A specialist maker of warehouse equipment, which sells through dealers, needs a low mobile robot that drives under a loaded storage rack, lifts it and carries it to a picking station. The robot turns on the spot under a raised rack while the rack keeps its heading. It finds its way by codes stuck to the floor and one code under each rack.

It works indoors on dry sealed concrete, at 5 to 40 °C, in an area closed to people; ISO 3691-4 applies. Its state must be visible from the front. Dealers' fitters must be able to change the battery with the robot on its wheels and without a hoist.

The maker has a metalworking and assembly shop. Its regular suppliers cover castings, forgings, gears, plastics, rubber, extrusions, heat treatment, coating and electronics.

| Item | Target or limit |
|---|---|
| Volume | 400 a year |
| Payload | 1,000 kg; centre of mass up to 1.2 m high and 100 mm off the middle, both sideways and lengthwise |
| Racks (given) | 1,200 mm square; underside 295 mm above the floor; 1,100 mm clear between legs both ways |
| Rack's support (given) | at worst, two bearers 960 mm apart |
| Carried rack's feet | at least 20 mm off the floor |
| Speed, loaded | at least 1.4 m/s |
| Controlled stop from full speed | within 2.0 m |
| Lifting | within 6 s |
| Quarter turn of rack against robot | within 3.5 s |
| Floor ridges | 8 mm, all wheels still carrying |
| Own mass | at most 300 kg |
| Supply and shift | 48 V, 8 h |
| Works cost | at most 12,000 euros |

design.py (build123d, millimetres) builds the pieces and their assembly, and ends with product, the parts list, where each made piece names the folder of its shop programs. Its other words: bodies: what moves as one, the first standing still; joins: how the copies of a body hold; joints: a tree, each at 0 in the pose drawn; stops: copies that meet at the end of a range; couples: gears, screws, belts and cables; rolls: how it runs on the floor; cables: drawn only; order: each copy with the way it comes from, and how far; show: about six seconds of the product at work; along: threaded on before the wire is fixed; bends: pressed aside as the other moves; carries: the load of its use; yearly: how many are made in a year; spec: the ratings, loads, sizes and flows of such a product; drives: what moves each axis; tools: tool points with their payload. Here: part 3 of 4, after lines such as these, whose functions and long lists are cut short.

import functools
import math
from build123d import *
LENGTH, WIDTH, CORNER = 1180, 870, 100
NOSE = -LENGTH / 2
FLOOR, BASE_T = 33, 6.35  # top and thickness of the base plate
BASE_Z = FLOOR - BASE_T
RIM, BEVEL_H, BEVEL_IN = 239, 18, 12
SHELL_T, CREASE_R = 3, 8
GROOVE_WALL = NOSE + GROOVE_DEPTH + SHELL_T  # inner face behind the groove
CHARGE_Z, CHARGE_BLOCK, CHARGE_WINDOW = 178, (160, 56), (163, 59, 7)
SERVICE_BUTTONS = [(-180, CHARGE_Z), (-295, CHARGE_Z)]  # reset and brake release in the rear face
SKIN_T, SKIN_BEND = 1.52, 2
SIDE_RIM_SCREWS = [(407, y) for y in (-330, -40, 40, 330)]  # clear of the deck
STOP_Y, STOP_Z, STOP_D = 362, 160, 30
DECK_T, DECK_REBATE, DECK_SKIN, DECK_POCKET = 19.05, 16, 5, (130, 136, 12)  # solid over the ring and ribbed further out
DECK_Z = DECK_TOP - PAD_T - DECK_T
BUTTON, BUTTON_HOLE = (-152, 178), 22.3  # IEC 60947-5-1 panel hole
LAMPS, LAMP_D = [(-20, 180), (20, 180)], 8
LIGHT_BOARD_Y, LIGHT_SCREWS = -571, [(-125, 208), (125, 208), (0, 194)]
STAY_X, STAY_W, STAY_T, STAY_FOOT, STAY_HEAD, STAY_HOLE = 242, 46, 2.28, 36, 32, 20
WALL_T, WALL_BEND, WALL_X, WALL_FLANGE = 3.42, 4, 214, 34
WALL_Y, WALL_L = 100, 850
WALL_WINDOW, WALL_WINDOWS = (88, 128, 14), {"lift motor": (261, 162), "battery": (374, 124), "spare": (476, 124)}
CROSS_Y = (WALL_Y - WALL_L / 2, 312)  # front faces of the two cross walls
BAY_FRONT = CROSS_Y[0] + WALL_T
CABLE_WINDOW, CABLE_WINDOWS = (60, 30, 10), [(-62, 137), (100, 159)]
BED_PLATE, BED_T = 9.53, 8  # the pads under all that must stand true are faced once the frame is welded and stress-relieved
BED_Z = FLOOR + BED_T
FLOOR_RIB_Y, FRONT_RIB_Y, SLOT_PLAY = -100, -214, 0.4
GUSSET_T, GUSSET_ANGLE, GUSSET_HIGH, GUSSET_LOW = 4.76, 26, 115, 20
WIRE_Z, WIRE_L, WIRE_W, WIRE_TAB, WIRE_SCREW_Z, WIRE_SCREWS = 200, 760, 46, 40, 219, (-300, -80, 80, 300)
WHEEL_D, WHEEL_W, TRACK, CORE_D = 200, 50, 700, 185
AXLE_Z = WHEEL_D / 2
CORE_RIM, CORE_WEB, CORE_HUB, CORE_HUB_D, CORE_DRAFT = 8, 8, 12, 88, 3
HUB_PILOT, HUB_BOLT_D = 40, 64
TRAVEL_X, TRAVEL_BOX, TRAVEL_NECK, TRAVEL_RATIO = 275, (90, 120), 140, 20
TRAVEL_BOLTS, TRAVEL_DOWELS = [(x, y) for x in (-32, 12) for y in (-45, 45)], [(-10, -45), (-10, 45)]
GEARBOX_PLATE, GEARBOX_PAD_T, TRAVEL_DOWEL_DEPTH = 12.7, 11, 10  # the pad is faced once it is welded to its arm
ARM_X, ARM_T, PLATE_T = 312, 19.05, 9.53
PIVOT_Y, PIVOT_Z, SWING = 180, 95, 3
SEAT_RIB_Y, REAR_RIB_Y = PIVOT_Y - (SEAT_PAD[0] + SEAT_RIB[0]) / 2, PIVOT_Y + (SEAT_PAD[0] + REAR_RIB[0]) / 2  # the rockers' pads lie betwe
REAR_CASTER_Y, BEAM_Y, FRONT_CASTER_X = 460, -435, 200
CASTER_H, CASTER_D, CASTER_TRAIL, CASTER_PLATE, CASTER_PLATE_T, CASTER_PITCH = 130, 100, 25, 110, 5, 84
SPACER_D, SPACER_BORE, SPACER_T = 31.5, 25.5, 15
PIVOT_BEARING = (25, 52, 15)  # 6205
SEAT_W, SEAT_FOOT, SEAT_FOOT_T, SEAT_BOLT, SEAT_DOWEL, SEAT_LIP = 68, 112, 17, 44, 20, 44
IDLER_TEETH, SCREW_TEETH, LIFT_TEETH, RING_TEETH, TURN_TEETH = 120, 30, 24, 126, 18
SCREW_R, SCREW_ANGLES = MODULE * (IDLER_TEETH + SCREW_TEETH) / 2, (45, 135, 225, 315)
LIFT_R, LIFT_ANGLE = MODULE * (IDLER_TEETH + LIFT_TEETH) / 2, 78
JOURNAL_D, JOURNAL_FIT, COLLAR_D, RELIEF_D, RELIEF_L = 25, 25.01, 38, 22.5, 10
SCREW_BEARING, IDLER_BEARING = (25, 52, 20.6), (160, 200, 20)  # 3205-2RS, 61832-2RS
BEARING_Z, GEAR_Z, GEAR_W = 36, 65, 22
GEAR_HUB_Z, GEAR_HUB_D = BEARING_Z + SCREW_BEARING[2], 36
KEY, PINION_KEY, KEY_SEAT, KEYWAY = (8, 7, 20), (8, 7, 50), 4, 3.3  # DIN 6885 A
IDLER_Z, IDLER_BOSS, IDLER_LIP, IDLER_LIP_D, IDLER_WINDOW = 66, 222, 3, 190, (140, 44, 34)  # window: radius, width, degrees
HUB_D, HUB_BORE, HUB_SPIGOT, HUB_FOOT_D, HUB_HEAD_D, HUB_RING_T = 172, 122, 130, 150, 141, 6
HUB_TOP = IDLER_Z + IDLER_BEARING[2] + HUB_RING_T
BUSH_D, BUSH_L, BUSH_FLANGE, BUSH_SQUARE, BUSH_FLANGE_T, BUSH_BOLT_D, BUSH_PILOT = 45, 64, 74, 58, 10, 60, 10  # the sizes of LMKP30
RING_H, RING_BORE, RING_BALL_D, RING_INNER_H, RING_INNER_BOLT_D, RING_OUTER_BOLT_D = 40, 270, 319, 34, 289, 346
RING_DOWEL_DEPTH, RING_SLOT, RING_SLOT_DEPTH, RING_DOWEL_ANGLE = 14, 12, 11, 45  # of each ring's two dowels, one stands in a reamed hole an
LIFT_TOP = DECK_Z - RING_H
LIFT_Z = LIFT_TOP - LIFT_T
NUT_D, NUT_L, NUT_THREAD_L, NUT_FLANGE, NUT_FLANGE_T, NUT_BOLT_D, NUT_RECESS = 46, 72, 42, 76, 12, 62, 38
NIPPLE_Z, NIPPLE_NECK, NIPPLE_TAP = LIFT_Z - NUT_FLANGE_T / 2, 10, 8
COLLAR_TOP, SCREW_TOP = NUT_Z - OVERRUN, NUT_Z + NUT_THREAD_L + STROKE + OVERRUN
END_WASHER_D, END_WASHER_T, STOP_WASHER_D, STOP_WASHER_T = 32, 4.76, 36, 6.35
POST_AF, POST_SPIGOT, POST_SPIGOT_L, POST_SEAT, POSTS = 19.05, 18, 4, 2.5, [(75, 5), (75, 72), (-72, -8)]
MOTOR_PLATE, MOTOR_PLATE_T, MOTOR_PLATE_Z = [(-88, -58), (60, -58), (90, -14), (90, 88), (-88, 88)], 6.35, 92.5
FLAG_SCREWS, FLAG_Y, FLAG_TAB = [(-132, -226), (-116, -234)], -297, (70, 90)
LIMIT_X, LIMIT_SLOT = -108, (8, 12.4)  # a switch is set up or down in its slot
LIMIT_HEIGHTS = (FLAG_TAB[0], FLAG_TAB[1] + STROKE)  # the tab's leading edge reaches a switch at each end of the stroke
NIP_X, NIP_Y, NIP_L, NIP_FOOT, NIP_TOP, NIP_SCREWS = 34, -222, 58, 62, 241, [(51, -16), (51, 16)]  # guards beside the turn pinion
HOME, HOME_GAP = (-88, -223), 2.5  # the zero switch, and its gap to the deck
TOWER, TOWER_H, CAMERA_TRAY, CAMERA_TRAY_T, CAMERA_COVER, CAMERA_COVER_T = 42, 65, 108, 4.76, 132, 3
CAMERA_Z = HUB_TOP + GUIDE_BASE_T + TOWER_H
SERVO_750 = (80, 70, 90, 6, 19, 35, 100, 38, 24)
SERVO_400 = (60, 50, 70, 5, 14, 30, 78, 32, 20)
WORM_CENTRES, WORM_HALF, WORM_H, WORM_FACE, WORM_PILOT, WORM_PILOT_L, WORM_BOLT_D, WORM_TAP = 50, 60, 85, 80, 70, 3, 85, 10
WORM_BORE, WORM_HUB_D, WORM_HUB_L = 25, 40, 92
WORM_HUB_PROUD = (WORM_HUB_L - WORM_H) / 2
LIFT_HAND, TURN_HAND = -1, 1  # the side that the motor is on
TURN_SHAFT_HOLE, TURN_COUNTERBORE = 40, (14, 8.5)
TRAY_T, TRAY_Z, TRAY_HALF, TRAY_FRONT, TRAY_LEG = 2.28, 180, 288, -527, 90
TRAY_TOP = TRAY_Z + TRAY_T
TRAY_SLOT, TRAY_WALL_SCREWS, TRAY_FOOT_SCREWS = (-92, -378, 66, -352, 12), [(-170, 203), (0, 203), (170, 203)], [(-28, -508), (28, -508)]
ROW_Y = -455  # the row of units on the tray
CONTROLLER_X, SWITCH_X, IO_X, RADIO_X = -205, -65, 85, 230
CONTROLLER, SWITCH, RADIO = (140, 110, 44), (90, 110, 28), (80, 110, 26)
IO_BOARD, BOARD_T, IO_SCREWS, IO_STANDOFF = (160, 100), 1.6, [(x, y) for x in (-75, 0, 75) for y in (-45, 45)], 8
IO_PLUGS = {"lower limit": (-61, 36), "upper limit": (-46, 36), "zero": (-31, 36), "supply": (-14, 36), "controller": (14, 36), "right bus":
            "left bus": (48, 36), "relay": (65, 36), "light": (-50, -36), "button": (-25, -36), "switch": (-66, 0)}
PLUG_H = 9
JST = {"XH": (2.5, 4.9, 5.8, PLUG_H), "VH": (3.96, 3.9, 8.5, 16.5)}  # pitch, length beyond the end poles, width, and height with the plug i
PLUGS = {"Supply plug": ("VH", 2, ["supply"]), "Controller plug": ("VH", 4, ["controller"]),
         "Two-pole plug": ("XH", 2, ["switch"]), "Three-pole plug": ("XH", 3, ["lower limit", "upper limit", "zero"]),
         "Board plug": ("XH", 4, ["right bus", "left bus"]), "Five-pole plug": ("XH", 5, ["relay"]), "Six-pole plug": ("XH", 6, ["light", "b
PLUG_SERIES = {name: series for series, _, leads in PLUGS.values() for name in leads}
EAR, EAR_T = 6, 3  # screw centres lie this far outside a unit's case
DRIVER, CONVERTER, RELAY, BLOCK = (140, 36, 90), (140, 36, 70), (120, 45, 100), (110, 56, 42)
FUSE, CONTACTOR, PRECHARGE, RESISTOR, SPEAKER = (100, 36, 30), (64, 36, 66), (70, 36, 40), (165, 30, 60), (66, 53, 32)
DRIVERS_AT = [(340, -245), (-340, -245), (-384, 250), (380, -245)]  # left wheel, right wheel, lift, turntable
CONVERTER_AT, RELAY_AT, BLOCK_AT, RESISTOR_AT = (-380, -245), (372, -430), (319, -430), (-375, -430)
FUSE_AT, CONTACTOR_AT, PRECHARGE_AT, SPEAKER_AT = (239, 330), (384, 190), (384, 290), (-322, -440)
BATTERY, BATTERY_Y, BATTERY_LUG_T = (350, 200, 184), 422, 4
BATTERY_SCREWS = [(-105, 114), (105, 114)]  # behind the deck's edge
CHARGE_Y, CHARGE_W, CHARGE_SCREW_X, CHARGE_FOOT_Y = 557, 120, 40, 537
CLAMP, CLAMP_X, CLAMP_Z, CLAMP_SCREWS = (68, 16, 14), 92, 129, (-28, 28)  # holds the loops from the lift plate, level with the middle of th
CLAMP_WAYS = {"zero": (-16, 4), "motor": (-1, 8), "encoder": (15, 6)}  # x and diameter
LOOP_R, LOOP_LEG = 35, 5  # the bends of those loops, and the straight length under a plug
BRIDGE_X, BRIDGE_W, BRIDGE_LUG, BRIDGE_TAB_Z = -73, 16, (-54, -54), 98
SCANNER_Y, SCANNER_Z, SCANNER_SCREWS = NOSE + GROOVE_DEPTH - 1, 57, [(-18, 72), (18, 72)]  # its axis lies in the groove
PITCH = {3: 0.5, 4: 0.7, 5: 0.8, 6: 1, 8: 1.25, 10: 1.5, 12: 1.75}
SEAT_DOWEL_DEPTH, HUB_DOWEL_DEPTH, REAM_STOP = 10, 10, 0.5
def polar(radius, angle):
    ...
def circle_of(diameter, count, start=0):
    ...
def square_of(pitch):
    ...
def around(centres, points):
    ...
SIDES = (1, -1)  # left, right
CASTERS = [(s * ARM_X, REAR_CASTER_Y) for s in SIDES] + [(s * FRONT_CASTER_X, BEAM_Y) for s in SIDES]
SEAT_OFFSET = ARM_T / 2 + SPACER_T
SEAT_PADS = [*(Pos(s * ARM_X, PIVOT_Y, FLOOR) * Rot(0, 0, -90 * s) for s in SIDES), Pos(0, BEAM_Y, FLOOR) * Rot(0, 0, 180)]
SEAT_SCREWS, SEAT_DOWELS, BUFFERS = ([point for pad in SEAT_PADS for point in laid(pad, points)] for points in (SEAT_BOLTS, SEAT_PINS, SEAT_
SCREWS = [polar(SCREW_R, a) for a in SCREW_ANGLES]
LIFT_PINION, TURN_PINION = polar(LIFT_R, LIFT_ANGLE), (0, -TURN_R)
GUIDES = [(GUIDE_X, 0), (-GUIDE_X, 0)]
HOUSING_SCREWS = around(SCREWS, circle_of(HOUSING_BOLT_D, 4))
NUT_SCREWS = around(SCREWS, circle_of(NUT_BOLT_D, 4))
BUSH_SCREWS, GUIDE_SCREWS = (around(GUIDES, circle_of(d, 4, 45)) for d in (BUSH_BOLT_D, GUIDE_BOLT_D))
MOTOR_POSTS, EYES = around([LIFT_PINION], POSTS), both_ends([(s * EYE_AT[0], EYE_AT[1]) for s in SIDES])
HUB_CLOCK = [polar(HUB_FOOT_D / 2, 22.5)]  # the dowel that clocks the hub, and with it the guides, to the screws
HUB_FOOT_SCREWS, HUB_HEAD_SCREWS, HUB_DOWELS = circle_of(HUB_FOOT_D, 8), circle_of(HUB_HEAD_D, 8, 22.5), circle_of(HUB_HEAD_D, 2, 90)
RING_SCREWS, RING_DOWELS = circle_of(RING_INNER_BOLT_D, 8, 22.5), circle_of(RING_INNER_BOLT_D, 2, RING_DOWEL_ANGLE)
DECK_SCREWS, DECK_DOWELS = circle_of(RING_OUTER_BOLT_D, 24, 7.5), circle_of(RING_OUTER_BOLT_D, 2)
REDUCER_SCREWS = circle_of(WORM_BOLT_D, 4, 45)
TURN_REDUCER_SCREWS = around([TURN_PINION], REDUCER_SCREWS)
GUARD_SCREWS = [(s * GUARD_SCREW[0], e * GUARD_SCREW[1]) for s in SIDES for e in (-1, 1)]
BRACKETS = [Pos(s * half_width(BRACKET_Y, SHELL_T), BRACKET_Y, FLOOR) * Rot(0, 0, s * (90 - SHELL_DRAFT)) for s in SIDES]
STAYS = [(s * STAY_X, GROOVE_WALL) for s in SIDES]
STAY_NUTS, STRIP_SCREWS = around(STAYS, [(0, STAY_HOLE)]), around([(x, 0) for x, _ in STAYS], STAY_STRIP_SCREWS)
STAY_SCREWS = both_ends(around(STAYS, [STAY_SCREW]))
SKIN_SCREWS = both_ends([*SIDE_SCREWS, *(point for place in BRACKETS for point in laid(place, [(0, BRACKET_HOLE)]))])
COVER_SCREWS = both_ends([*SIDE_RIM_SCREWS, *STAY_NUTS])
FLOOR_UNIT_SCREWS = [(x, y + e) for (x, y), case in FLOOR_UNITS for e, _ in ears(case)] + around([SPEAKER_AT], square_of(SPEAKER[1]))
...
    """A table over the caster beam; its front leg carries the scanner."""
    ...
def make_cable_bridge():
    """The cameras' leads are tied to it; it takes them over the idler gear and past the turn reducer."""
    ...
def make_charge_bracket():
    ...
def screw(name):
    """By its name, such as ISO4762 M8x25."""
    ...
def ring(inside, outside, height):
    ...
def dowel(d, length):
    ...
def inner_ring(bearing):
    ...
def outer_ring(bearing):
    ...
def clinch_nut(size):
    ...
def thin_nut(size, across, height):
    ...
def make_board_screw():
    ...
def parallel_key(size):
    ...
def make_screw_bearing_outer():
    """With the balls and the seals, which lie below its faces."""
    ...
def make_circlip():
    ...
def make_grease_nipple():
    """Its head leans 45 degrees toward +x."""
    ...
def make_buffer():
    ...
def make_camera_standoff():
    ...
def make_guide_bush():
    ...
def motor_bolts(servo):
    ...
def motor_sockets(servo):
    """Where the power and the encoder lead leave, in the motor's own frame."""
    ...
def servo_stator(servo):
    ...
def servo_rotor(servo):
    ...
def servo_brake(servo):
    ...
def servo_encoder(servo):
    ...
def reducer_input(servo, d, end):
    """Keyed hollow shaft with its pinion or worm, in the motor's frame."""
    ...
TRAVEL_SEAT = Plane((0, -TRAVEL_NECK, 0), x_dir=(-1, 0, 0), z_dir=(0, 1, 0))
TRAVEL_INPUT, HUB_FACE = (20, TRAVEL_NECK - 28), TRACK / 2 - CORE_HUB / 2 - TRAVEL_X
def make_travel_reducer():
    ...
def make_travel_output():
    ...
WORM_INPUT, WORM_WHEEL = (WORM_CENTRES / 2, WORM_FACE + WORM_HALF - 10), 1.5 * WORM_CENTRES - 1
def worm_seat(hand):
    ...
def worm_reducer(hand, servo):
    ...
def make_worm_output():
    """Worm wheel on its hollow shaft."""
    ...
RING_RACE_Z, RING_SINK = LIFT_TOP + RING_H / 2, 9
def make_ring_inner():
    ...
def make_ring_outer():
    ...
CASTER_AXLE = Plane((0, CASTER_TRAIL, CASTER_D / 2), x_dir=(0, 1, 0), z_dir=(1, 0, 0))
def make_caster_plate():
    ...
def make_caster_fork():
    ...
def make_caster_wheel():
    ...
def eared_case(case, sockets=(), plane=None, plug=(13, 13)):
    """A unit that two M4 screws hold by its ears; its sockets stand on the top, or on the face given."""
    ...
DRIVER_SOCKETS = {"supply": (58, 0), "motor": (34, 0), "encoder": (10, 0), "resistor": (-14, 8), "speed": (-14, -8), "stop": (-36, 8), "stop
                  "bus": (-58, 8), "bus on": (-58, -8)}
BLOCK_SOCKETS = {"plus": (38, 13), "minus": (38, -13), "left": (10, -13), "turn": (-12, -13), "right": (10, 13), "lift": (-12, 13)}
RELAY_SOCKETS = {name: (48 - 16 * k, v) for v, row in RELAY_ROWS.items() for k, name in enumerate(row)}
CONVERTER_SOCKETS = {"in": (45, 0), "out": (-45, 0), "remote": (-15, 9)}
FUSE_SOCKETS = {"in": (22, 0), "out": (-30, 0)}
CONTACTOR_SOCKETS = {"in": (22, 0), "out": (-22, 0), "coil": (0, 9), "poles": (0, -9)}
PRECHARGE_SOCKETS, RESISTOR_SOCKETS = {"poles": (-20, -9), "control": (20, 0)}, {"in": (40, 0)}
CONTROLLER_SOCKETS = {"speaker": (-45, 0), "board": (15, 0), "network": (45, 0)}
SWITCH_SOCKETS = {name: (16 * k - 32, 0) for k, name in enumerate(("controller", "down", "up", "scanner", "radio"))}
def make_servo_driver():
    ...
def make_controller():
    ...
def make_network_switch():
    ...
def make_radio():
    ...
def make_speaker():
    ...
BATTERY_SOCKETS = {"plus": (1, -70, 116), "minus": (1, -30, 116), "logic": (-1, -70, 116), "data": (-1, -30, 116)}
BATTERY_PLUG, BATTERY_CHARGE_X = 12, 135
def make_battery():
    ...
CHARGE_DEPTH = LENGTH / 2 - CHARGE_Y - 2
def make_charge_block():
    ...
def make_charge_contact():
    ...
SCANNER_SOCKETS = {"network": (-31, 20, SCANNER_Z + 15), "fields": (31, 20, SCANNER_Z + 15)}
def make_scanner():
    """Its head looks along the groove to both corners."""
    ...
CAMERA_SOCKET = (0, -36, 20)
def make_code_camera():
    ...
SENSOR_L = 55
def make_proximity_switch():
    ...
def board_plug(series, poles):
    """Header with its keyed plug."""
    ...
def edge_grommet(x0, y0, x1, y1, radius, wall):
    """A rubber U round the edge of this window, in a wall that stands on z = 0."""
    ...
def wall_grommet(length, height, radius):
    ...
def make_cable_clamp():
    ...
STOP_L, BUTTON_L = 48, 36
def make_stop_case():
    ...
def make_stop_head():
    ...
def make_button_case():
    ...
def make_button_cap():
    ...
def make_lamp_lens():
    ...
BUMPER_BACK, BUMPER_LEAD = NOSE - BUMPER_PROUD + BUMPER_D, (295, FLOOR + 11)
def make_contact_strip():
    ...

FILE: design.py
# ================================================================ places
def facing(x, y, z, way, x_dir=None):
    return Plane((x, y, z), x_dir=x_dir, z_dir=way).location


def standing(points, z):
    return [Pos(x, y, z) for x, y in points]


def hanging(points, z):
    return [Pos(x, y, z) * Rot(180, 0, 0) for x, y in points]


def within(frames, places):
    return [frame * place for frame in frames for place in places]


HERE = Pos(0, 0, 0)
ENDS = [Rot(0, 0, 0), Rot(0, 0, 180)]
PIVOTS = [*(facing(s * ARM_X, PIVOT_Y, PIVOT_Z, (1, 0, 0), (0, 1, 0)) for s in SIDES), facing(0, BEAM_Y, PIVOT_Z, (0, -1, 0), (1, 0, 0))]
SEATS = within(PIVOTS, [Rot(0, a, 0) * Pos(0, 0, SEAT_OFFSET) for a in (0, 180)])
GEARBOXES = [Pos(s * TRAVEL_X, 0, AXLE_Z) * Rot(0, 90 - 90 * s, 0) for s in SIDES]
GEARBOX_PADS = [Pos(s * TRAVEL_X, 0, AXLE_Z + TRAVEL_BOX[1] / 2) * end for s, end in zip(SIDES, ENDS)]
CASTER_PADS = [Pos(x, y, CASTER_H) * Rot(0, 0, a) for (x, y), a in zip(CASTERS, (0, 0, -90, 90))]
HUBS = [facing(s * TRAVEL_X, 0, AXLE_Z, (s, 0, 0), (0, 1, 0)) for s in SIDES]
WHEELS = within(HUBS, [Pos(0, 0, TRACK / 2 - TRAVEL_X)])
LIFT_REDUCER, TURN_REDUCER = Pos(*LIFT_PINION, LIFT_REDUCER_Z), Pos(*TURN_PINION, LIFT_Z) * Rot(180, 0, 0)
PINIONS = [LIFT_REDUCER * Rot(0, 0, LIFT_ANGLE + 180 / LIFT_TEETH), TURN_REDUCER * Rot(0, 0, -90)]  # tooth into gap
BIG_MOTORS = [*(Pos(s * TRAVEL_X, 0, AXLE_Z) * TRAVEL_SEAT.location for s in SIDES), LIFT_REDUCER * worm_seat(LIFT_HAND).location * Rot(0, 0, 180)]
TURN_MOTOR = TURN_REDUCER * worm_seat(TURN_HAND).location * Rot(0, 0, 180)
SPINDLES = [Pos(x, y) * Rot(0, 0, a + SCREW_PHASE) for (x, y), a in zip(SCREWS, SCREW_ANGLES)]
NUTS = [Pos(x, y) * Rot(0, 0, a - SCREW_ANGLES[0]) for (x, y), a in zip(SCREWS, SCREW_ANGLES)]
NIPPLES = [facing(*polar(SCREW_R + NUT_FLANGE / 2, a), NIPPLE_Z, (*polar(1, a), 0), (*polar(1, -a), 0)) for a in SCREW_ANGLES]  # each looks at a hole in a side wall
SHAFT_ENDS = [*hanging(SCREWS, BEARING_Z), *within(PINIONS, [Pos(0, 0, WORM_H + WORM_HUB_PROUD)])]
CAMERAS = [Pos(0, 0, CAMERA_Z + CAMERA_TRAY_T), Pos(0, 0, CAMERA_Z) * Rot(0, 180, 0)]
LIMITS = [facing(LIMIT_X, FLAG_Y - 2, z, (0, 1, 0)) for z in LIMIT_HEIGHTS]
LIMIT_NUTS = [facing(LIMIT_X, y, z, (0, way, 0)) for y, way in ((CROSS_Y[0], -1), (BAY_FRONT, 1)) for z in LIMIT_HEIGHTS]
ZERO_SWITCH = Pos(*HOME, DECK_Z - HOME_GAP)
STOPS = within(ENDS, [facing(WIDTH / 2, STOP_Y, STOP_Z, (1, 0, 0))])
PANEL_FACE = facing(0, NOSE, 0, (0, -1, 0), (1, 0, 0))
LIGHT_BOARD = facing(0, LIGHT_BOARD_Y + BOARD_T, 0, (0, -1, 0), (1, 0, 0))
IO_PLACE = Pos(IO_X, ROW_Y, TRAY_Z + IO_STANDOFF)
CHARGER = facing(0, CHARGE_Y, CHARGE_Z, (0, 1, 0), (1, 0, 0))
SERVICE_PLACES = within([ENDS[1] * PANEL_FACE], standing(SERVICE_BUTTONS, 0))
WIRE_PLATES = [Pos(0, WALL_Y) * end for end in ENDS]
GUSSETS = [Pos(s * WALL_X, CROSS_Y[0], FLOOR) * Rot(0, 0, s * (90 + GUSSET_ANGLE) + 90) * Rot(90, 0, 0) * Pos(0, 0, -s * GUSSET_T / 2) for s in SIDES]
SIDE_GROMMETS = [facing(s * WALL_X, *WALL_WINDOWS[name], (s, 0, 0), (0, s, 0)) for s, name in ((1, "battery"), (-1, "battery"), (-1, "lift motor"))]
CLAMP_Y = BAY_FRONT + CLAMP[1] / 2
WALL_NUTS = [*within(WIRE_PLATES, [facing(WALL_X, y, WIRE_SCREW_Z, (-1, 0, 0)) for y in WIRE_SCREWS]), *(facing(x, BAY_FRONT, z, (0, 1, 0)) for x, z in TRAY_WALL_SCREWS)]
RIM_NUTS = within(ENDS, [*hanging(SIDE_RIM_SCREWS, RIM - SKIN_T), *hanging(STAY_NUTS, RIM - STAY_T)])


def on_floor(at):
    return Pos(*at, FLOOR) * Rot(0, 0, 90)


def on_tray(x):
    return Pos(x, ROW_Y, TRAY_TOP)


# each kind of screw: its standard, and its places; all go in with a medium threadlocker
FASTENERS = {
    "Seat screw": ("ISO4762 M8x30", standing(SEAT_SCREWS, BED_Z + SEAT_FOOT_T)),
    "Gearbox screw": ("ISO4762 M8x25", within(GEARBOX_PADS, standing(TRAVEL_BOLTS, GEARBOX_PAD_T))),
    "Motor screw": ("ISO4762 M6x25", within(BIG_MOTORS, hanging(motor_bolts(SERVO_750), -10))),
    "Turn motor screw": ("ISO4762 M5x25", within([TURN_MOTOR], hanging(motor_bolts(SERVO_400), -10))),
    "Wheel screw": ("ISO4762 M8x25", within(WHEELS, standing(circle_of(HUB_BOLT_D, 6, 30), CORE_HUB / 2))),
    "Caster screw": ("ISO4762 M8x16", hanging(around(CASTERS, square_of(CASTER_PITCH)), CASTER_H - CASTER_PLATE_T)),
    "Guard screw": ("ISO7380 M5x8", standing(GUARD_SCREWS, FLOOR + SKIN_T)),
    "Wire plate screw": ("ISO7380 M5x8", within(WIRE_PLATES, [facing(WALL_X + WALL_T + SKIN_T, y, WIRE_SCREW_Z, (1, 0, 0)) for y in WIRE_SCREWS])),
    "Housing screw": ("ISO7380 M6x25", hanging(HOUSING_SCREWS, BASE_Z)),
    "Hub screw": ("ISO7380 M8x30", hanging(HUB_FOOT_SCREWS, BASE_Z)),
    "Guide base screw": ("ISO4762 M6x30", standing(HUB_HEAD_SCREWS, GUIDE_Z)),
    "Guide screw": ("ISO4762 M8x25", standing(GUIDE_SCREWS, GUIDE_ROOT)),
    "Shaft screw": ("ISO7380 M8x20", [*within(SHAFT_ENDS, [Pos(0, 0, END_WASHER_T)]), *standing(SCREWS, SCREW_TOP + STOP_WASHER_T)]),
    "Post foot screw": ("ISO7380 M8x16", hanging(MOTOR_POSTS, BASE_Z)),
    "Post screw": ("ISO4762 M8x16", standing(MOTOR_POSTS, LIFT_REDUCER_Z)),
    "Lift reducer screw": ("ISO7380 M8x16", hanging(around([LIFT_PINION], REDUCER_SCREWS), MOTOR_PLATE_Z)),
    "Turn reducer screw": ("ISO4762 M8x20", standing(TURN_REDUCER_SCREWS, LIFT_TOP - TURN_COUNTERBORE[1])),
    "Nut screw": ("ISO4762 M6x30", standing(NUT_SCREWS, LIFT_TOP)),
    "Bush screw": ("ISO4762 M6x25", hanging(BUSH_SCREWS, LIFT_Z - BUSH_FLANGE_T)),
    "Flag screw": ("ISO4762 M4x12", hanging(FLAG_SCREWS, LIFT_Z - TRAY_T)),
    "Pinion guard screw": ("ISO7380 M5x12", standing(NIP_GUARD_SCREWS, LIFT_TOP + TRAY_T)),
    "Ring screw": ("ISO4762 M8x40", standing(RING_SCREWS, LIFT_TOP + RING_INNER_H - RING_SINK)),
    "Deck screw": ("ISO10642 M8x35", standing(DECK_SCREWS, DECK_Z + DECK_T)),
    "Zero screw": ("ISO10642 M8x16", hanging([HOME], DECK_Z)),
    "Camera screw": ("ISO4762 M4x8", within(CAMERAS, standing(CAMERA_EARS, EAR_T))),
    "Camera tray screw": ("ISO7380 M5x12", standing(square_of(2 * TOWER), CAMERA_Z + CAMERA_TRAY_T)),
    "Camera cover screw": ("ISO7380 M5x12", standing(CAMERA_COVER_SCREWS, CAMERA_Z + CAMERA_TRAY_T + TOWER_H + CAMERA_COVER_T)),
    "Tray wall screw": ("ISO4762 M5x8", [facing(x, CROSS_Y[0] - TRAY_T, z, (0, -1, 0)) for x, z in TRAY_WALL_SCREWS]),
    "Tray foot screw": ("ISO4762 M5x10", standing(TRAY_FOOT_SCREWS, FLOOR + TRAY_T)),
    "Scanner screw": ("ISO4762 M4x8", [facing(x, TRAY_FRONT + TRAY_T, z, (0, 1, 0)) for x, z in SCANNER_SCREWS]),
    "Tray unit screw": ("ISO4762 M4x8", standing(TRAY_UNIT_SCREWS, TRAY_TOP + EAR_T)),
    "Floor unit screw": ("ISO4762 M4x8", standing(FLOOR_UNIT_SCREWS, FLOOR + EAR_T)),
    "Clamp screw": ("ISO4762 M4x20", [facing(x, BAY_FRONT + CLAMP[1], z, (0, 1, 0)) for x, z in CLAMP_WALL_SCREWS]),
    "Bridge screw": ("ISO4762 M4x10", [Pos(*BRIDGE_LUG, GUIDE_Z + TRAY_T), facing(BRIDGE_X, BAY_FRONT + TRAY_T, BRIDGE_TAB_Z, (0, 1, 0))]),
    "IO board screw": ("ISO7380 M3x6", within([IO_PLACE], standing(IO_SCREWS, BOARD_T))),
    "Battery screw": ("ISO4762 M6x10", standing(around([(0, BATTERY_Y)], BATTERY_SCREWS), FLOOR + BATTERY_LUG_T)),
    "Charge block screw": ("ISO4762 M5x12", within([CHARGER], hanging([(s * CHARGE_SCREW_X, 0) for s in SIDES], -WALL_T))),
    "Charge foot screw": ("ISO4762 M5x10", standing(CHARGE_FOOT_SCREWS, FLOOR + WALL_T)),
    "Skin screw": ("ISO4762 M5x8", [*standing(SKIN_SCREWS, FLOOR + SKIN_T), *standing(STAY_SCREWS, FLOOR + STAY_T)]),
    "Strip screw": ("ISO7380 M5x10", within(ENDS, [facing(x, GROOVE_WALL + STAY_T, z, (0, 1, 0)) for x, z in STRIP_SCREWS])),
    "Cover screw": ("ISO7380 M4x6", standing(COVER_SCREWS, RIM + SKIN_T)),
}


def copies(places, piece):
    return [place * piece for place in places]


def screws(name):
    standard, places = FASTENERS[name]
    return copies(places, screw(standard))


def headers(name, *elsewhere):
    series, poles, leads = PLUGS[name]
    return copies([*(IO_PLACE * Pos(*IO_PLUGS[lead], BOARD_T) for lead in leads), *elsewhere], board_plug(series, poles))


if __name__ == "__main__":
    assembly = Compound(children=[
        HERE * make_base_plate(),  # Base plate-1
        *copies(standing(SCREWS, FLOOR), make_screw_pad()),  # Screw pad
        Pos(0, 0, FLOOR) * make_hub_pad(),  # Hub pad-1
        *copies(SEAT_PADS, make_seat_pad()),  # Seat pad
        *copies(standing(EYES, FLOOR), make_eye_boss()),  # Eye boss
        Pos(0, FLOOR_RIB_Y, FLOOR) * make_floor_rib(),  # Floor rib-1
        Pos(0, FRONT_RIB_Y, FLOOR) * make_front_rib(),  # Front rib-1
        Pos(0, REAR_RIB_Y, FLOOR) * make_rear_rib(),  # Rear rib-1
        Pos(0, SEAT_RIB_Y, FLOOR) * make_seat_rib(),  # Seat rib-1
        *copies(GUSSETS, make_prow_gusset()),  # Prow gusset
        HERE * make_left_wall(),  # Left wall-1
        HERE * make_right_wall(),  # Right wall-1
        Pos(0, CROSS_Y[0]) * make_front_wall(),  # Front wall-1
        Pos(0, CROSS_Y[1]) * make_rear_wall(),  # Rear wall-1
        *copies(WALL_NUTS, clinch_nut(5)),  # Wall nut
        *copies(SIDE_GROMMETS, wall_grommet(*WALL_WINDOW)),  # Side grommet
        *copies([facing(x, BAY_FRONT, z, (0, -1, 0), (1, 0, 0)) for x, z in CABLE_WINDOWS], wall_grommet(*CABLE_WINDOW)),  # Front grommet
        Pos(CLAMP_X, CLAMP_Y, CLAMP_Z) * make_cable_clamp(),  # Cable clamp-1
        *copies(WIRE_PLATES, make_wire_plate()),  # Wire plate
        *copies(ENDS, make_wheel_guard()),  # Wheel guard
        *copies(standing(BUFFERS, FLOOR + BED_PLATE), make_buffer()),  # Buffer
        *copies(standing(SEAT_DOWELS, FLOOR + 0.5), dowel(6, 16)),  # Seat dowel
        *copies(SEATS, make_bearing_seat()),  # Bearing seat
        *copies(SEATS, outer_ring(PIVOT_BEARING)),  # Pivot bearing outer
        *copies(SEATS, inner_ring(PIVOT_BEARING)),  # Pivot bearing inner
        *copies(within(SEATS, [Pos(0, 0, -SPACER_T)]), make_pivot_spacer()),  # Pivot spacer
        *copies(PIVOTS, make_pivot_pin()),  # Pivot pin
        *copies(PIVOTS[:2], make_rocker_arm()),  # Rocker arm
        PIVOTS[2] * make_caster_beam(),  # Caster beam-1
        *copies(GEARBOX_PADS, make_gearbox_pad()),  # Gearbox pad
        *copies(within(GEARBOX_PADS, standing(TRAVEL_DOWELS, GEARBOX_PAD_T - 20)), dowel(8, 20)),  # Gearbox dowel
        *copies(CASTER_PADS, make_caster_pad()),  # Caster pad
        *copies(standing(CASTERS, 0), make_caster_plate()),  # Caster plate
        *copies(standing(CASTERS, 0), make_caster_fork()),  # Caster fork
        *copies(within(standing(CASTERS, 0), [CASTER_AXLE.location]), make_caster_wheel()),  # Caster wheel
        *copies(GEARBOXES, make_travel_reducer()),  # Travel reducer
        *copies(BIG_MOTORS[:2], reducer_input(SERVO_750, *TRAVEL_INPUT)),  # Travel input
        *copies(HUBS, make_travel_output()),  # Travel output
        *copies(BIG_MOTORS, servo_stator(SERVO_750)),  # Motor stator
        *copies(BIG_MOTORS, servo_rotor(SERVO_750)),  # Motor rotor
        *copies(BIG_MOTORS, servo_brake(SERVO_750)),  # Motor brake
        *copies(BIG_MOTORS, servo_encoder(SERVO_750)),  # Motor encoder
        *copies(WHEELS, make_wheel_core()),  # Wheel core
        *copies(WHEELS, make_tyre()),  # Tyre
        *copies(standing(SCREWS, 0), make_screw_housing()),  # Screw housing
        *copies(standing(SCREWS, BEARING_Z), make_screw_bearing_outer()),  # Screw bearing outer
        *copies(standing(SCREWS, BEARING_Z), inner_ring(SCREW_BEARING)),  # Screw bearing inner
        *copies(standing(SCREWS, GEAR_HUB_Z), make_circlip()),  # Circlip
        *copies(SPINDLES, make_lift_screw()),  # Lift screw
        *copies(within(SPINDLES, [Pos(JOURNAL_D / 2 - KEY_SEAT, 0, KEY_Z)]), parallel_key(KEY)),  # Key
        *copies(SPINDLES, make_screw_gear()),  # Screw gear
        *copies(SHAFT_ENDS, make_end_washer()),  # End washer
        *copies(standing(SCREWS, SCREW_TOP), make_stop_washer()),  # Stop washer
        *copies(NUTS, make_lift_nut()),  # Lift nut
        *copies(NIPPLES, make_grease_nipple()),  # Grease nipple
        HERE * make_idler_hub(),  # Idler hub-1
        Pos(0, 0, IDLER_Z) * inner_ring(IDLER_BEARING),  # Idler bearing inner-1
        Pos(0, 0, IDLER_Z) * outer_ring(IDLER_BEARING),  # Idler bearing outer-1
        HERE * make_idler_gear(),  # Idler gear-1
        Pos(0, 0, HUB_TOP - HUB_RING_T) * make_bearing_ring(),  # Bearing ring-1
        *copies(standing(HUB_DOWELS, HUB_TOP - 9), dowel(6, 20)),  # Hub dowel
        Pos(*HUB_CLOCK[0], BED_Z + HUB_DOWEL_DEPTH - 24) * dowel(8, 24),  # Hub foot dowel-1
        HERE * make_guide_base(),  # Guide base-1
        *copies(standing(GUIDES, 0), make_guide_post()),  # Guide post
        *copies(standing(MOTOR_POSTS, FLOOR - POST_SEAT), make_motor_post()),  # Motor post
        Pos(*LIFT_PINION, MOTOR_PLATE_Z) * make_motor_plate(),  # Motor plate-1
        LIFT_REDUCER * worm_reducer(LIFT_HAND, SERVO_750),  # Lift reducer-1
        BIG_MOTORS[2] * reducer_input(SERVO_750, *WORM_INPUT),  # Lift worm-1
        PINIONS[0] * make_worm_output(),  # Lift output-1
        PINIONS[0] * make_lift_pinion(),  # Lift pinion-1
        *copies(within(PINIONS, [Pos(WORM_BORE / 2 - KEY_SEAT, 0, WORM_H / 2)]), parallel_key(PINION_KEY)),  # Pinion key
        HERE * make_lift_plate(),  # Lift plate-1
        *copies(standing(GUIDES, LIFT_Z), make_guide_bush()),  # Guide bush
        HERE * make_limit_flag(),  # Limit flag-1

        TURN_REDUCER * worm_reducer(TURN_HAND, SERVO_400),  # Turn reducer-1
        TURN_MOTOR * reducer_input(SERVO_400, *WORM_INPUT),  # Turn worm-1
        PINIONS[1] * make_worm_output(),  # Turn output-1
        TURN_MOTOR * servo_stator(SERVO_400),  # Turn motor stator-1
        TURN_MOTOR * servo_rotor(SERVO_400),  # Turn motor rotor-1
        TURN_MOTOR * servo_brake(SERVO_400),  # Turn motor brake-1
        TURN_MOTOR * servo_encoder(SERVO_400),  # Turn motor encoder-1
        PINIONS[1] * make_turn_pinion(),  # Turn pinion-1
        *copies(within([Pos(0, NIP_Y)], ENDS), make_pinion_guard()),  # Pinion guard
        *copies([*hanging(RING_DOWELS, LIFT_TOP + RING_DOWEL_DEPTH), *standing(DECK_DOWELS, DECK_Z - RING_DOWEL_DEPTH)], dowel(8, 24)),  # Ring dowel
        HERE * make_ring_inner(),  # Slewing ring inner-1
        HERE * make_ring_outer(),  # Slewing ring outer-1
        Pos(0, 0, DECK_Z) * make_deck(),  # Deck-1
        Pos(0, 0, DECK_Z + DECK_T) * make_deck_pad(),  # Deck pad-1
        *copies([*standing(square_of(2 * TOWER), CAMERA_Z - TOWER_H), *standing(CAMERA_COVER_SCREWS, CAMERA_Z + CAMERA_TRAY_T)], make_camera_standoff()),  # Camera standoff
        Pos(0, 0, CAMERA_Z) * make_camera_tray(),  # Camera tray-1
        *copies(CAMERAS, make_code_camera()),  # Code camera
        Pos(0, 0, CAMERA_Z + CAMERA_TRAY_T + TOWER_H) * make_camera_cover(),  # Camera cover-1
        HERE * make_cable_bridge(),  # Cable bridge-1
        *copies([*LIMITS, ZERO_SWITCH], make_proximity_switch()),  # Proximity switch
        *copies([*LIMIT_NUTS, Pos(*HOME, LIFT_TOP)], thin_nut(12, 18, 6)),  # Switch nut
        HERE * make_electronics_tray(),  # Electronics tray-1
        *copies(hanging(TRAY_UNIT_SCREWS, TRAY_Z), clinch_nut(4)),  # Tray nut
        Pos(0, 0, TRAY_Z) * edge_grommet(*TRAY_SLOT, TRAY_T),  # Tray grommet-1
        Pos(0, SCANNER_Y) * make_scanner(),  # Scanner-1
        on_tray(CONTROLLER_X) * make_controller(),  # Controller-1
        on_tray(SWITCH_X) * make_network_switch(),  # Network switch-1
        on_tray(RADIO_X) * make_radio(),  # Radio-1
        *copies(within([IO_PLACE], standing(IO_SCREWS, -IO_STANDOFF)), ring(3, 4.2, IO_STANDOFF)),  # Board standoff
        IO_PLACE * make_io_board(),  # IO board-1
        *headers("Board plug", LIGHT_BOARD * hanging([LIGHT_PLUG], 0)[0]),  # Board plug
        *headers("Supply plug"),  # Supply plug
        *headers("Controller plug"),  # Controller plug
        *headers("Two-pole plug"),  # Two-pole plug
        *headers("Three-pole plug"),  # Three-pole plug
        *headers("Five-pole plug"),  # Five-pole plug
        *headers("Six-pole plug"),  # Six-pole plug
        *copies(map(on_floor, DRIVERS_AT), make_servo_driver()),  # Servo driver
        on_floor(CONVERTER_AT) * eared_case(CONVERTER, CONVERTER_SOCKETS.values()),  # Converter-1
        on_floor(RELAY_AT) * eared_case(RELAY, RELAY_SOCKETS.values()),  # Safety relay-1
        on_floor(BLOCK_AT) * eared_case(BLOCK, BLOCK_SOCKETS.values(), plug=(17, 17)),  # Distribution block-1
        on_floor(FUSE_AT) * eared_case(FUSE, FUSE_SOCKETS.values(), plug=(20, 20)),  # Fuse-1
        on_floor(CONTACTOR_AT) * eared_case(CONTACTOR, CONTACTOR_SOCKETS.values(), plug=(16, 16)),  # Contactor-1
        on_floor(PRECHARGE_AT) * eared_case(PRECHARGE, PRECHARGE_SOCKETS.values()),  # Precharge unit-1
        on_floor(RESISTOR_AT) * eared_case(RESISTOR, RESISTOR_SOCKETS.values()),  # Braking resistor-1
        Pos(*SPEAKER_AT, FLOOR) * make_speaker(),  # Speaker-1
        Pos(0, BATTERY_Y, FLOOR) * make_battery(),  # Battery-1
        HERE * make_charge_bracket(),  # Charge bracket-1
        CHARGER * make_charge_block(),  # Charge block-1
        *copies(within([CHARGER], standing([(s * CHARGE_SCREW_X, 0) for s in SIDES], CHARGE_DEPTH)), make_charge_contact()),  # Charge contact
        *copies(ENDS, make_side_panel()),  # Side panel
        *copies(STOPS, make_stop_case()),  # Stop button case
        *copies(STOPS, make_stop_head()),  # Stop button head
        *copies(within(STOPS, hanging([(0, 0)], -SKIN_T)), thin_nut(STOP_D, 36, 5)),  # Stop button nut
        HERE * make_front_shell(),  # Front shell-1
        ENDS[1] * make_rear_shell(),  # Rear shell-1
        *copies(within(ENDS, standing(STAYS, 0)), make_shell_stay()),  # Shell stay
        *copies(within(ENDS, BRACKETS), make_shell_bracket()),  # Shell bracket
        *copies(RIM_NUTS, clinch_nut(4)),  # Rim nut
        HERE * make_end_panel(),  # End panel-1
        HERE * make_light_bar(),  # Light bar-1
        *copies(within([PANEL_FACE], standing(LAMPS, 0)), make_lamp_lens()),  # Lamp lens
        PANEL_FACE * Pos(*BUTTON) * make_button_case(),  # Power button case-1
        PANEL_FACE * Pos(*BUTTON) * make_button_cap(),  # Power button cap-1
        PANEL_FACE * hanging([BUTTON], -SHELL_T)[0] * thin_nut(22, 26, 4),  # Power button nut-1
        *copies(SERVICE_PLACES, make_button_case()),  # Service button case
        *copies(SERVICE_PLACES, make_button_cap()),  # Service button cap
        *copies(within(SERVICE_PLACES, hanging([(0, 0)], -SHELL_T)), thin_nut(22, 26, 4)),  # Service button nut
        LIGHT_BOARD * make_light_board(),  # Light board-1
        *copies(within([LIGHT_BOARD], hanging(LIGHT_SCREWS, 0)), make_board_screw()),  # Light board screw
        *copies(ENDS, make_contact_strip()),  # Contact strip
        Pos(0, 0, RIM) * make_front_cover(),  # Front cover-1
        Pos(0, 0, RIM) * make_rear_cover(),  # Rear cover-1
        *screws("Seat screw"),  # Seat screw
        *screws("Gearbox screw"),  # Gearbox screw
        *screws("Motor screw"),  # Motor screw
        *screws("Turn motor screw"),  # Turn motor screw
        *screws("Wheel screw"),  # Wheel screw
        *screws("Caster screw"),  # Caster screw
        *screws("Guard screw"),  # Guard screw
        *screws("Wire plate screw"),  # Wire plate screw
        *screws("Housing screw"),  # Housing screw
        *screws("Hub screw"),  # Hub screw
        *screws("Guide base screw"),  # Guide base screw
        *screws("Guide screw"),  # Guide screw
        *screws("Shaft screw"),  # Shaft screw
        *screws("Post foot screw"),  # Post foot screw
        *screws("Post screw"),  # Post screw
        *screws("Lift reducer screw"),  # Lift reducer screw
        *screws("Turn reducer screw"),  # Turn reducer screw
        *screws("Nut screw"),  # Nut screw
        *screws("Bush screw"),  # Bush screw
        *screws("Flag screw"),  # Flag screw
        *screws("Pinion guard screw"),  # Pinion guard screw
        *screws("Ring screw"),  # Ring screw
        *screws("Deck screw"),  # Deck screw
        *screws("Zero screw"),  # Zero screw
        *screws("Camera screw"),  # Camera screw
        *screws("Camera tray screw"),  # Camera tray screw
        *screws("Camera cover screw"),  # Camera cover screw
        *screws("Tray wall screw"),  # Tray wall screw
        *screws("Tray foot screw"),  # Tray foot screw
        *screws("Scanner screw"),  # Scanner screw
        *screws("Tray unit screw"),  # Tray unit screw
        *screws("Floor unit screw"),  # Floor unit screw
        *screws("Clamp screw"),  # Clamp screw
        *screws("Bridge screw"),  # Bridge screw
        *screws("IO board screw"),  # IO board screw
        *screws("Battery screw"),  # Battery screw
        *screws("Charge block screw"),  # Charge block screw
        *screws("Charge foot screw"),  # Charge foot screw
        *screws("Skin screw"),  # Skin screw
        *screws("Strip screw"),  # Strip screw
        *screws("Cover screw"),  # Cover screw
    ])


# ================================================================ cables
def rounded(radius, way):
    """Points and headings along a cable through these corners, each rounded."""
    way = [Vector(point) for point in way]
    ways = [(b - a).normalized() for a, b in zip(way, way[1:])]
    points = [(way[0], ways[0])]
    for corner, before, after in zip(way[1:], ways, ways[1:]):
        reach = radius * math.tan(math.radians(before.get_angle(after)) / 2)
        points += [(corner - before * reach, before), (corner + after * reach, after)]
    points += [(way[-1], ways[-1])]
    return [pair for k, pair in enumerate(points) if k in (0, len(points) - 1) or min((pair[0] - points[k - 1][0]).length, (pair[0] - way[-1]).length) > 3]


def lead(d, *way, loop=None, hangs_to=None, finish="black rubber"):
    """A cable along this way in the chassis.  With a loop, (body, its way there), it starts on that body, and a free U joins the two ways; it may hang down to a height."""
    stretches = [(body, rounded(3.3 * d, corners)) for body, corners in (*([loop] if loop else []), ("chassis", way))]
    if hangs_to:
        stretches.insert(1, ("chassis", rounded(LOOP_R, [*rise(loop[1][-1], hangs_to), *drop(way[0], hangs_to)])[1:-1]))
    return {"d": d, "finish": finish, "through": [[body, [round(v, 1) for v in point], [round(v, 3) for v in heading]] for body, points in stretches for point, heading in points]}


def spot(place, *point):
    return tuple((place * Pos(*point)).position)


def socket(at, case, sockets, name):
    return spot(on_floor(at), *sockets[name], case[2] + PLUG_H)


def rise(point, z):
    """From a socket straight up or down to a lane's height."""
    return point, (*point[:2], z)


def drop(point, z):
    return rise(point, z)[::-1]


def port(x, case, sockets, name, lane):
    """From a socket in the back of a unit on the tray, out to a lane."""
    at = (x + sockets[name][0], ROW_Y + case[1] / 2 + PLUG_H, TRAY_TOP + 16)
    return at, (at[0], lane, at[2])


driver = lambda k, name: socket(DRIVERS_AT[k], DRIVER, DRIVER_SOCKETS, name)
block = functools.partial(socket, BLOCK_AT, BLOCK, BLOCK_SOCKETS)
relay = functools.partial(socket, RELAY_AT, RELAY, RELAY_SOCKETS)
converter = functools.partial(socket, CONVERTER_AT, CONVERTER, CONVERTER_SOCKETS)
fuse = functools.partial(socket, FUSE_AT, FUSE, FUSE_SOCKETS)
contactor = functools.partial(socket, CONTACTOR_AT, CONTACTOR, CONTACTOR_SOCKETS)
precharge = functools.partial(socket, PRECHARGE_AT, PRECHARGE, PRECHARGE_SOCKETS)
controller = functools.partial(port, CONTROLLER_X, CONTROLLER, CONTROLLER_SOCKETS)
network = functools.partial(port, SWITCH_X, SWITCH, SWITCH_SOCKETS)
io = lambda name: spot(IO_PLACE, *IO_PLUGS[name], BOARD_T + JST[PLUG_SERIES[name]][3])
button = lambda aside: spot(PANEL_FACE, BUTTON[0] + aside, BUTTON[1], -BUTTON_L)
service = lambda k, aside: spot(SERVICE_PLACES[k], aside, 0, -BUTTON_L)
scanner = lambda name: spot(Pos(0, SCANNER_Y), *SCANNER_SOCKETS[name])
battery = {name: (s * (BATTERY[0] / 2 + BATTERY_PLUG), BATTERY_Y + y, FLOOR + z) for name, (s, y, z) in BATTERY_SOCKETS.items()}
motor = [[spot(place, *p) for p in motor_sockets(servo)] for place, servo in zip([*BIG_MOTORS, TURN_MOTOR], [SERVO_750] * 3 + [SERVO_400])]
RED, ORANGE, GREEN, GREY, YELLOW = "#b3261e rubber", "#e07a1f rubber", "#2e7d4f rubber", "grey rubber", "#d8b62a rubber"
SHELF, OVER, RISER = WIRE_Z + 7, 224, -365  # heights on and over the wire plates; y of the slot in the tray
LOOP_Z, ON_BRIDGE = motor[3][0][2] - LOOP_LEG, GUIDE_Z + TRAY_T + 2.5  # where the loops leave the lift; the cameras' leads
LOOP_LOW = LOOP_Z - LOOP_R  # the lift's three leads are highly flexible cable, and hang low enough to keep their U over the whole stroke


def along_shelf(x, y0, y1, z=SHELF):
    """Over the lip of a wire plate, along it, and out at its front end."""
    return (x, y0, OVER), (x, y0 - 70, z), (x, y1, z)


def through_slot(name):
    at, corner = network(name, RISER)
    return corner, at


def from_clamp(name, y, z):
    """Up through the clamp, and forward through the wall."""
    x = CLAMP_X + CLAMP_WAYS[name][0]
    return (x, CLAMP_Y, CLAMP_Z - CLAMP[2] / 2), (x, CLAMP_Y, z), (x, y, z)


# Rails.  48 V, 80 A: battery, 80 A fuse, contactor, distribution block, then 25 A (60 A peak) through a 30 A fuse to each of the four drivers; 16 mm2 up to the block, 2 x 4 mm2 after it.
#   The precharge unit bridges the contactor through 22 ohm for a second before it closes.  The right wheel's driver puts what a full battery refuses into the braking resistor,
#   which takes 39 A or 2.3 kW at 58.4 V; the loaded robot's stop gives 1.5 kW at the wheels and 1.6 kJ in all.
# 48 V, 10 A: the battery's fused logic outlet to the converter, which the latching power button turns on at its remote input.
# 24 V, 6 A: converter to the IO board.  One fuse there feeds controller, switch, relay, lights and switches; another the drivers' logic and the brakes, which so outlast a stop.
# 48 V, 30 A: the charging contacts to the battery's charge port, which the controller opens over CAN.  Cameras, scanner and radio take their power from the network switch.
# Each motor's power lead carries its brake, which its driver switches; its encoder lead goes to the same driver.  The three proximity switches go to the IO board.
# The bus leads carry 24 V and CAN, in one line from the battery by the lift and right drivers and the IO board to the left and turntable drivers and the safety relay;
#   its two ends are terminated.
# Stop circuit, two channels throughout: both stop buttons, both contact strips, the scanner's field outputs and both wheels' encoder signals go to the safety relay.
#   Its stop leads go straight to the drivers.  A stop is a ramp of 0.75 m/s2, which from full speed takes 2.1 s and, with the response time, 1.8 m.
#   Quick stop: while the empty robot creeps under a shelf or to the charger, a strip instead has the drivers brake within 20 ms at 2 m/s2, so that it stands within the strip's travel.
#   Obstacle stop: while the scanner's field is broken, the drivers brake to rest and keep their torque; 2 s after it is clear the robot drives on by itself.
#   The relay picks the field by the wheels' speed, on four cores of the scanner's lead: 0.25 m long up to 0.3 m/s, 0.65 m to 0.6, 1.5 m to 1.0, and 3.4 m at full speed,
#   each long enough for a stop by the brakes alone, at 0.41 m/s2 or more.
#   It is 1 m wide with the lift down, which passes between a shelf's legs, and 1.3 m with the lift up, notched round the legs of the shelf aboard.
#   While the wheels run against each other, to turn on the spot, the field stays inside the circle of those legs.
#   To dock under a shelf, the controller asks over the bus for the field to be muted; the relay grants it only below 0.1 m/s, where the strips protect.
#   Emergency stop: a button, a strip or a ramp that is not kept latches the relay.  2.5 s after a button or a strip it takes the torque off and opens the contactor, and the brakes close.
#   If the ramp is not kept, it does so within 0.1 s; from full speed the robot then needs 1.57^2 / (2 x 0.41) + 0.16 + 0.16 = 3.3 m, still within the field.
#   It reads the contactor's mirror contact, and starts again only on the reset button.  While the second rear button is held, the wheels' brakes are open and the robot can be pushed.
#   Backward, to the charger, the robot creeps at 0.1 m/s behind its rear strip.
# A lead that carries a circuit's plus and its return, or several signals, is drawn as one cable; the ties that bind the leads to shelves, bridge and each other are not drawn
CABLES = [
    lead(9, battery["plus"], *drop(fuse("in"), battery["plus"][2]), finish=RED),
    lead(9, *rise(fuse("out"), 172), *drop(contactor("in"), 172), finish=RED),
    lead(9, *rise(contactor("out"), OVER), *along_shelf(254, 110, -340), *drop(block("plus"), SHELF), finish=RED),
    lead(9, battery["minus"], (284, *battery["minus"][1:]), (284, battery["minus"][1], OVER), *along_shelf(243, 250, -325), *drop(block("minus"), SHELF)),
    lead(5, *rise(precharge("poles"), 140), *drop(contactor("poles"), 140), finish=RED),
    *(lead(8, (s * CHARGE_BLOCK[0] / 2, CHARGE_Y + 14, CHARGE_Z), (s * BATTERY_CHARGE_X, CHARGE_Y + 14, CHARGE_Z), (s * BATTERY_CHARGE_X, BATTERY_Y + BATTERY[1] / 2 + 8, CHARGE_Z), finish=finish)
      for s, finish in zip(SIDES, (RED, "black rubber"))),
    lead(8, *rise(block("left"), 178), (360, -330, 178), (360, -250, 178), *drop(driver(0, "supply"), 178), finish=RED),
    lead(8, *rise(block("turn"), 188), (400, -330, 188), (400, -250, 188), *drop(driver(3, "supply"), 188), finish=RED),
    lead(8, *rise(block("right"), 188), (290, -341, 188), (-318, -341, 188), (-360, -260, 188), *drop(driver(1, "supply"), 188), finish=RED),
    lead(8, *rise(block("lift"), 198), (280, -341, 198), (-254, -341, 198), (-254, -295, SHELF), (-254, 60, SHELF), (-254, 130, 226), *drop(driver(2, "supply"), 226), finish=RED),
    lead(8, *rise(driver(1, "resistor"), 172), *drop(socket(RESISTOR_AT, RESISTOR, RESISTOR_SOCKETS, "in"), 172), finish=RED),
    lead(6, battery["logic"], (-282, *battery["logic"][1:]), (-282, battery["logic"][1], OVER), (-243, 315, OVER), (-243, 280, SHELF), (-243, -40, SHELF), (-243, -110, OVER),
         *drop(converter("in"), OVER), finish=RED),
    lead(5, *rise(converter("out"), 208), (-300, -350, 208), (io("supply")[0], -350, OVER), *drop(io("supply"), OVER), finish=RED),
    # motors and encoders
    *(lead(d, *drop(driver(k, name), 170), loop=(f"{side} rocker", rise(motor[k][n], 170)), finish=finish)
      for k, side in enumerate(("left", "right")) for n, (d, name, finish) in enumerate(((8, "motor", ORANGE), (6, "encoder", GREEN)))),
    lead(8, *rise(motor[2][0], 226), (-200, 248, 218), (-290, 248, 218), *drop(driver(2, "motor"), 218), finish=ORANGE),
    lead(6, *rise(motor[2][1], 218), *drop(driver(2, "encoder"), 218), finish=GREEN),
    lead(8, *from_clamp("motor", -368, 163), (362, -368, 163), (362, -270, 163), *drop(driver(3, "motor"), 163), loop=("lift", rise(motor[3][0], LOOP_Z)), hangs_to=LOOP_LOW, finish=ORANGE),
    lead(6, *from_clamp("encoder", -356, 156), (376, -356, 156), (397, -290, 156), *drop(driver(3, "encoder"), 156), loop=("lift", rise(motor[3][1], LOOP_Z)), hangs_to=LOOP_LOW, finish=GREEN),
    # bus
    lead(5, *rise(io("left bus"), OVER), (io("left bus")[0], -372, OVER), (driver(0, "bus")[0], -372, OVER), *drop(driver(0, "bus"), OVER), finish=GREY),
    lead(3.5, *rise(driver(0, "bus on"), 148), *drop(driver(3, "bus"), 148), finish=GREY),
    lead(3.5, *rise(driver(3, "bus on"), 172), *drop(relay("bus"), 172), finish=GREY),
    lead(5, *rise(io("right bus"), 230), (io("right bus")[0], -358, 230), (driver(1, "bus")[0], -358, 230), *drop(driver(1, "bus"), 230), finish=GREY),
    lead(5, *rise(driver(1, "bus on"), 215), (-295, -330, 215), (-233, -330, 215), (-233, -290, SHELF), (-233, 20, SHELF), (-233, 80, OVER), *drop(driver(2, "bus"), OVER), finish=GREY),
    lead(5, *rise(driver(2, "bus on"), 190), (-282, battery["data"][1], 190), (-282, *battery["data"][1:]), battery["data"], finish=GREY),
    lead(5, *rise(io("controller"), OVER), (io("controller")[0], -382, OVER), (-110, -382, OVER), (-150, -356, TRAY_TOP + 16), *controller("board", -356)[::-1], finish=GREY),
    lead(4, *rise(io("switch"), 230), *drop((SWITCH_X + 28, ROW_Y, TRAY_TOP + SWITCH[2] + 4), 230), finish=RED),
    # network
    lead(5, *controller("network", -368), *network("controller", -368)[::-1], finish=YELLOW),
    lead(5, *network("radio", -372), (RADIO_X - 20, -372, TRAY_TOP + 16), (RADIO_X - 20, ROW_Y + RADIO[1] / 2 + PLUG_H, TRAY_TOP + 16), finish=YELLOW),
    *(lead(5, spot(place, *CAMERA_SOCKET), (0, y, spot(place, *CAMERA_SOCKET)[2]), (0, y, 122), (x, y - 40, ON_BRIDGE), (x, -270, ON_BRIDGE), (x, -305, CABLE_WINDOWS[0][1]),
           (network(name, RISER)[0][0], RISER, CABLE_WINDOWS[0][1]), *through_slot(name), finish=YELLOW)
      for place, name, x, y in zip(CAMERAS, ("up", "down"), (BRIDGE_X + 3, BRIDGE_X - 3), (-92, -76))),
    lead(5, scanner("network"), (-56, *scanner("network")[1:]), (-56, scanner("network")[1], 152), (SWITCH_X + 16, RISER, 152), *through_slot("scanner"), finish=YELLOW),
    # switches
    *(lead(4, spot(place, 0, 0, -SENSOR_L), (LIMIT_X, -371, z), (io(name)[0], -371, z), (io(name)[0], -371, 218), *drop(io(name), 218))
      for place, name, z in zip(LIMITS, ("lower limit", "upper limit"), LIMIT_HEIGHTS)),
    lead(4, *from_clamp("zero", -362, 156), (io("zero")[0], -362, 156), (io("zero")[0], -362, 218), *drop(io("zero"), 218),  # on the lift it is tied round the turn reducer
         loop=("lift", (*rise(spot(ZERO_SWITCH, 0, 0, -SENSOR_L), 168), (-63, -190, 168), (-63, -153, 168), (63, -153, 168), (63, -230, 168), (63, -230, LOOP_Z))), hangs_to=LOOP_LOW),
    # stop circuit
    lead(4, *rise(contactor("coil"), 231), (226, 120, 231), (226, 60, SHELF), (226, -330, SHELF), (300, -360, 216), *drop(relay("coil"), 216), finish=GREY),
    lead(4, *rise(precharge("control"), 218), (238, 230, 218), (238, -345, 218), *drop(relay("precharge"), 218), finish=GREY),
    lead(4, spot(STOPS[0], 0, 0, -STOP_L), (355, STOP_Y, STOP_Z), (355, STOP_Y, 216), (233, 290, 228), (233, 200, SHELF), (233, -350, SHELF), *drop(relay("left stop"), SHELF), finish=GREY),
    lead(4, (BUMPER_LEAD[0], -BUMPER_BACK, BUMPER_LEAD[1]), (BUMPER_LEAD[0], 549, BUMPER_LEAD[1]), (270, 545, 216), (229, 500, 216), (229, -365, 216), *drop(relay("rear strip"), 216), finish=GREY),
    lead(4, service(0, 0), (service(0, 0)[0], 535, CHARGE_Z), (service(1, -5)[0], 535, CHARGE_Z), service(1, -5), finish=GREY),
    lead(4, service(1, 5), (service(1, 5)[0], 520, CHARGE_Z), (248, 500, 220), (248, -375, 220), *drop(relay("buttons"), 220), finish=GREY),
    lead(4, spot(STOPS[1], 0, 0, -STOP_L), (-325, -STOP_Y, STOP_Z), (-325, -STOP_Y, 216), (300, -STOP_Y, 216), *drop(relay("right stop"), 222), finish=GREY),
    lead(4, (BUMPER_LEAD[0], BUMPER_BACK, BUMPER_LEAD[1]), (BUMPER_LEAD[0], -535, BUMPER_LEAD[1]), (345, -525, 165), *drop(relay("front strip"), 165), finish=GREY),
    lead(6, scanner("fields"), (58, *scanner("fields")[1:]), (58, -536, 172), (310, -536, 172), *drop(relay("scanner"), 172), finish=GREY),
    lead(5, *rise(driver(0, "speed"), 210), *drop(relay("left speed"), 210), finish=GREEN),
    lead(5, *rise(driver(1, "speed"), 235), (-300, -354, 235), (290, -354, 235), *drop(relay("right speed"), 235), finish=GREEN),
    lead(5, *rise(io("relay"), 228), *drop(relay("board"), 228), finish=GREY),
    lead(5, *rise(relay("left drivers"), 200), *drop(driver(0, "stop"), 200), finish=GREY),
    lead(3.5, *rise(driver(0, "stop on"), 148), *drop(driver(3, "stop"), 148), finish=GREY),
    lead(5, *rise(relay("right drivers"), 230), (300, -348, 230), (-300, -348, 230), *drop(driver(1, "stop"), 230), finish=GREY),
    lead(5, *rise(driver(1, "stop on"), 222), (-295, -312, 222), (-226, -312, 222), (-226, -270, SHELF), (-226, 50, SHELF), (-226, 110, 230), *drop(driver(2, "stop"), 230), finish=GREY),
    # end panel and speaker
    lead(4, spot(LIGHT_BOARD, *LIGHT_PLUG, -PLUG_H), (LIGHT_PLUG[0], -535, LIGHT_PLUG[1]), *drop(io("light"), 218)),
    lead(4, button(5), (button(5)[0], -538, BUTTON[1]), (BUTTON[0] + 25, -538, OVER), (io("button")[0], -538, OVER), *drop(io("button"), OVER)),
    lead(4, button(-5), (button(-5)[0], -538, BUTTON[1]), (-310, -538, BUTTON[1]), (converter("remote")[0], -420, 196), *drop(converter("remote"), 196)),
    lead(4, *controller("speaker", -372), (SPEAKER_AT[0], -372, TRAY_TOP + 16), *drop((*SPEAKER_AT, FLOOR + SPEAKER[2]), TRAY_TOP + 16)),
]


# ================================================================ product
def named(piece, *numbers):
    return [f"{piece}-{k}" for k in numbers]


def run(piece, first, last):
    return named(piece, *range(first, last + 1))


def share(piece, k, each):
    """The k-th lot of copies, counted from 1."""
    return run(piece, each * (k - 1) + 1, each * k)


def every(piece):
    return run(piece, 1, len(FASTENERS[piece][1]))


def each(k, *pieces):
    return [f"{piece}-{k}" for piece in pieces]


def made(material, finish, *pieces):
    return {piece: {"folder": piece.lower().replace(" ", "_"), "material": material, "finish": finish} for piece in pieces}


def bought(name, material, finish, grams, threads=None):
    return {"bought": name, "material": material, "finish": finish, "grams": grams, **({"threads": threads} if threads else {})}


def thread(d, z0, z1, at=((0, 0),), plane=Plane.XY, male=False, pitch=None):
    return [{"male": male, "d": d, "pitch": pitch or PITCH[d], "from": spot(plane.location, x, y, z0), "to": spot(plane.location, x, y, z1)} for x, y in at]


def servo_pieces(piece, name, grams):
    looks = {"stator": "black paint", "rotor": "steel", "brake": "dark grey paint", "encoder": "black plastic"}
    return {f"{piece} {part}": bought(name, "steel", finish, g) for (part, finish), g in zip(looks.items(), grams)}


def worm_pieces(piece, ratio, hand, servo):
    name = f"worm reducer NMRV 050, {ratio}:1, with hollow shaft {WORM_BORE}"
    holes = thread(8, 0, WORM_TAP, REDUCER_SCREWS) + thread(servo[3], 0, 17, motor_bolts(servo), worm_seat(hand))
    return {f"{piece} reducer": bought(name, "aluminium", "#2f5f9e paint", 2150, holes), f"{piece} worm": bought(name, "steel", "steel", 450),
            f"{piece} output": bought(name, "steel", "steel", 900)}


ORANGE_PAINT, FRAME_PAINT, BLACK_PAINT = "#fa680c paint", "#2b2d30 paint", "#1c1c1e paint"
TRAVEL_REDUCER = f"right-angle bevel reducer {TRAVEL_RATIO}:1 with flange output and dowel holes, 130 N m"
CASTER, SLEWING_RING = "twin-wheel swivel castor 100 mm, 400 kg", "four-point slewing ring, module 3, 126 outer teeth, sealed"
STOP_BUTTON, POWER_BUTTON, CHARGE_PORT = "emergency stop button, sunk, 2 NC, 24 V", "illuminated latching push button 22 mm, 2 poles, 60 V, lamp 24 V", "charging contact block, 2 poles, 48 V 40 A"
SERVICE_BUTTON = "push button 22 mm, 2 NO, 24 V"
PIECES = {
    **made("structural steel S355", FRAME_PAINT, "Base plate", "Screw pad", "Hub pad", "Seat pad", "Eye boss", *RIBS, "Prow gusset", "Left wall", "Right wall", "Front wall", "Rear wall",
           "Rocker arm", "Caster beam", "Gearbox pad", "Caster pad"),
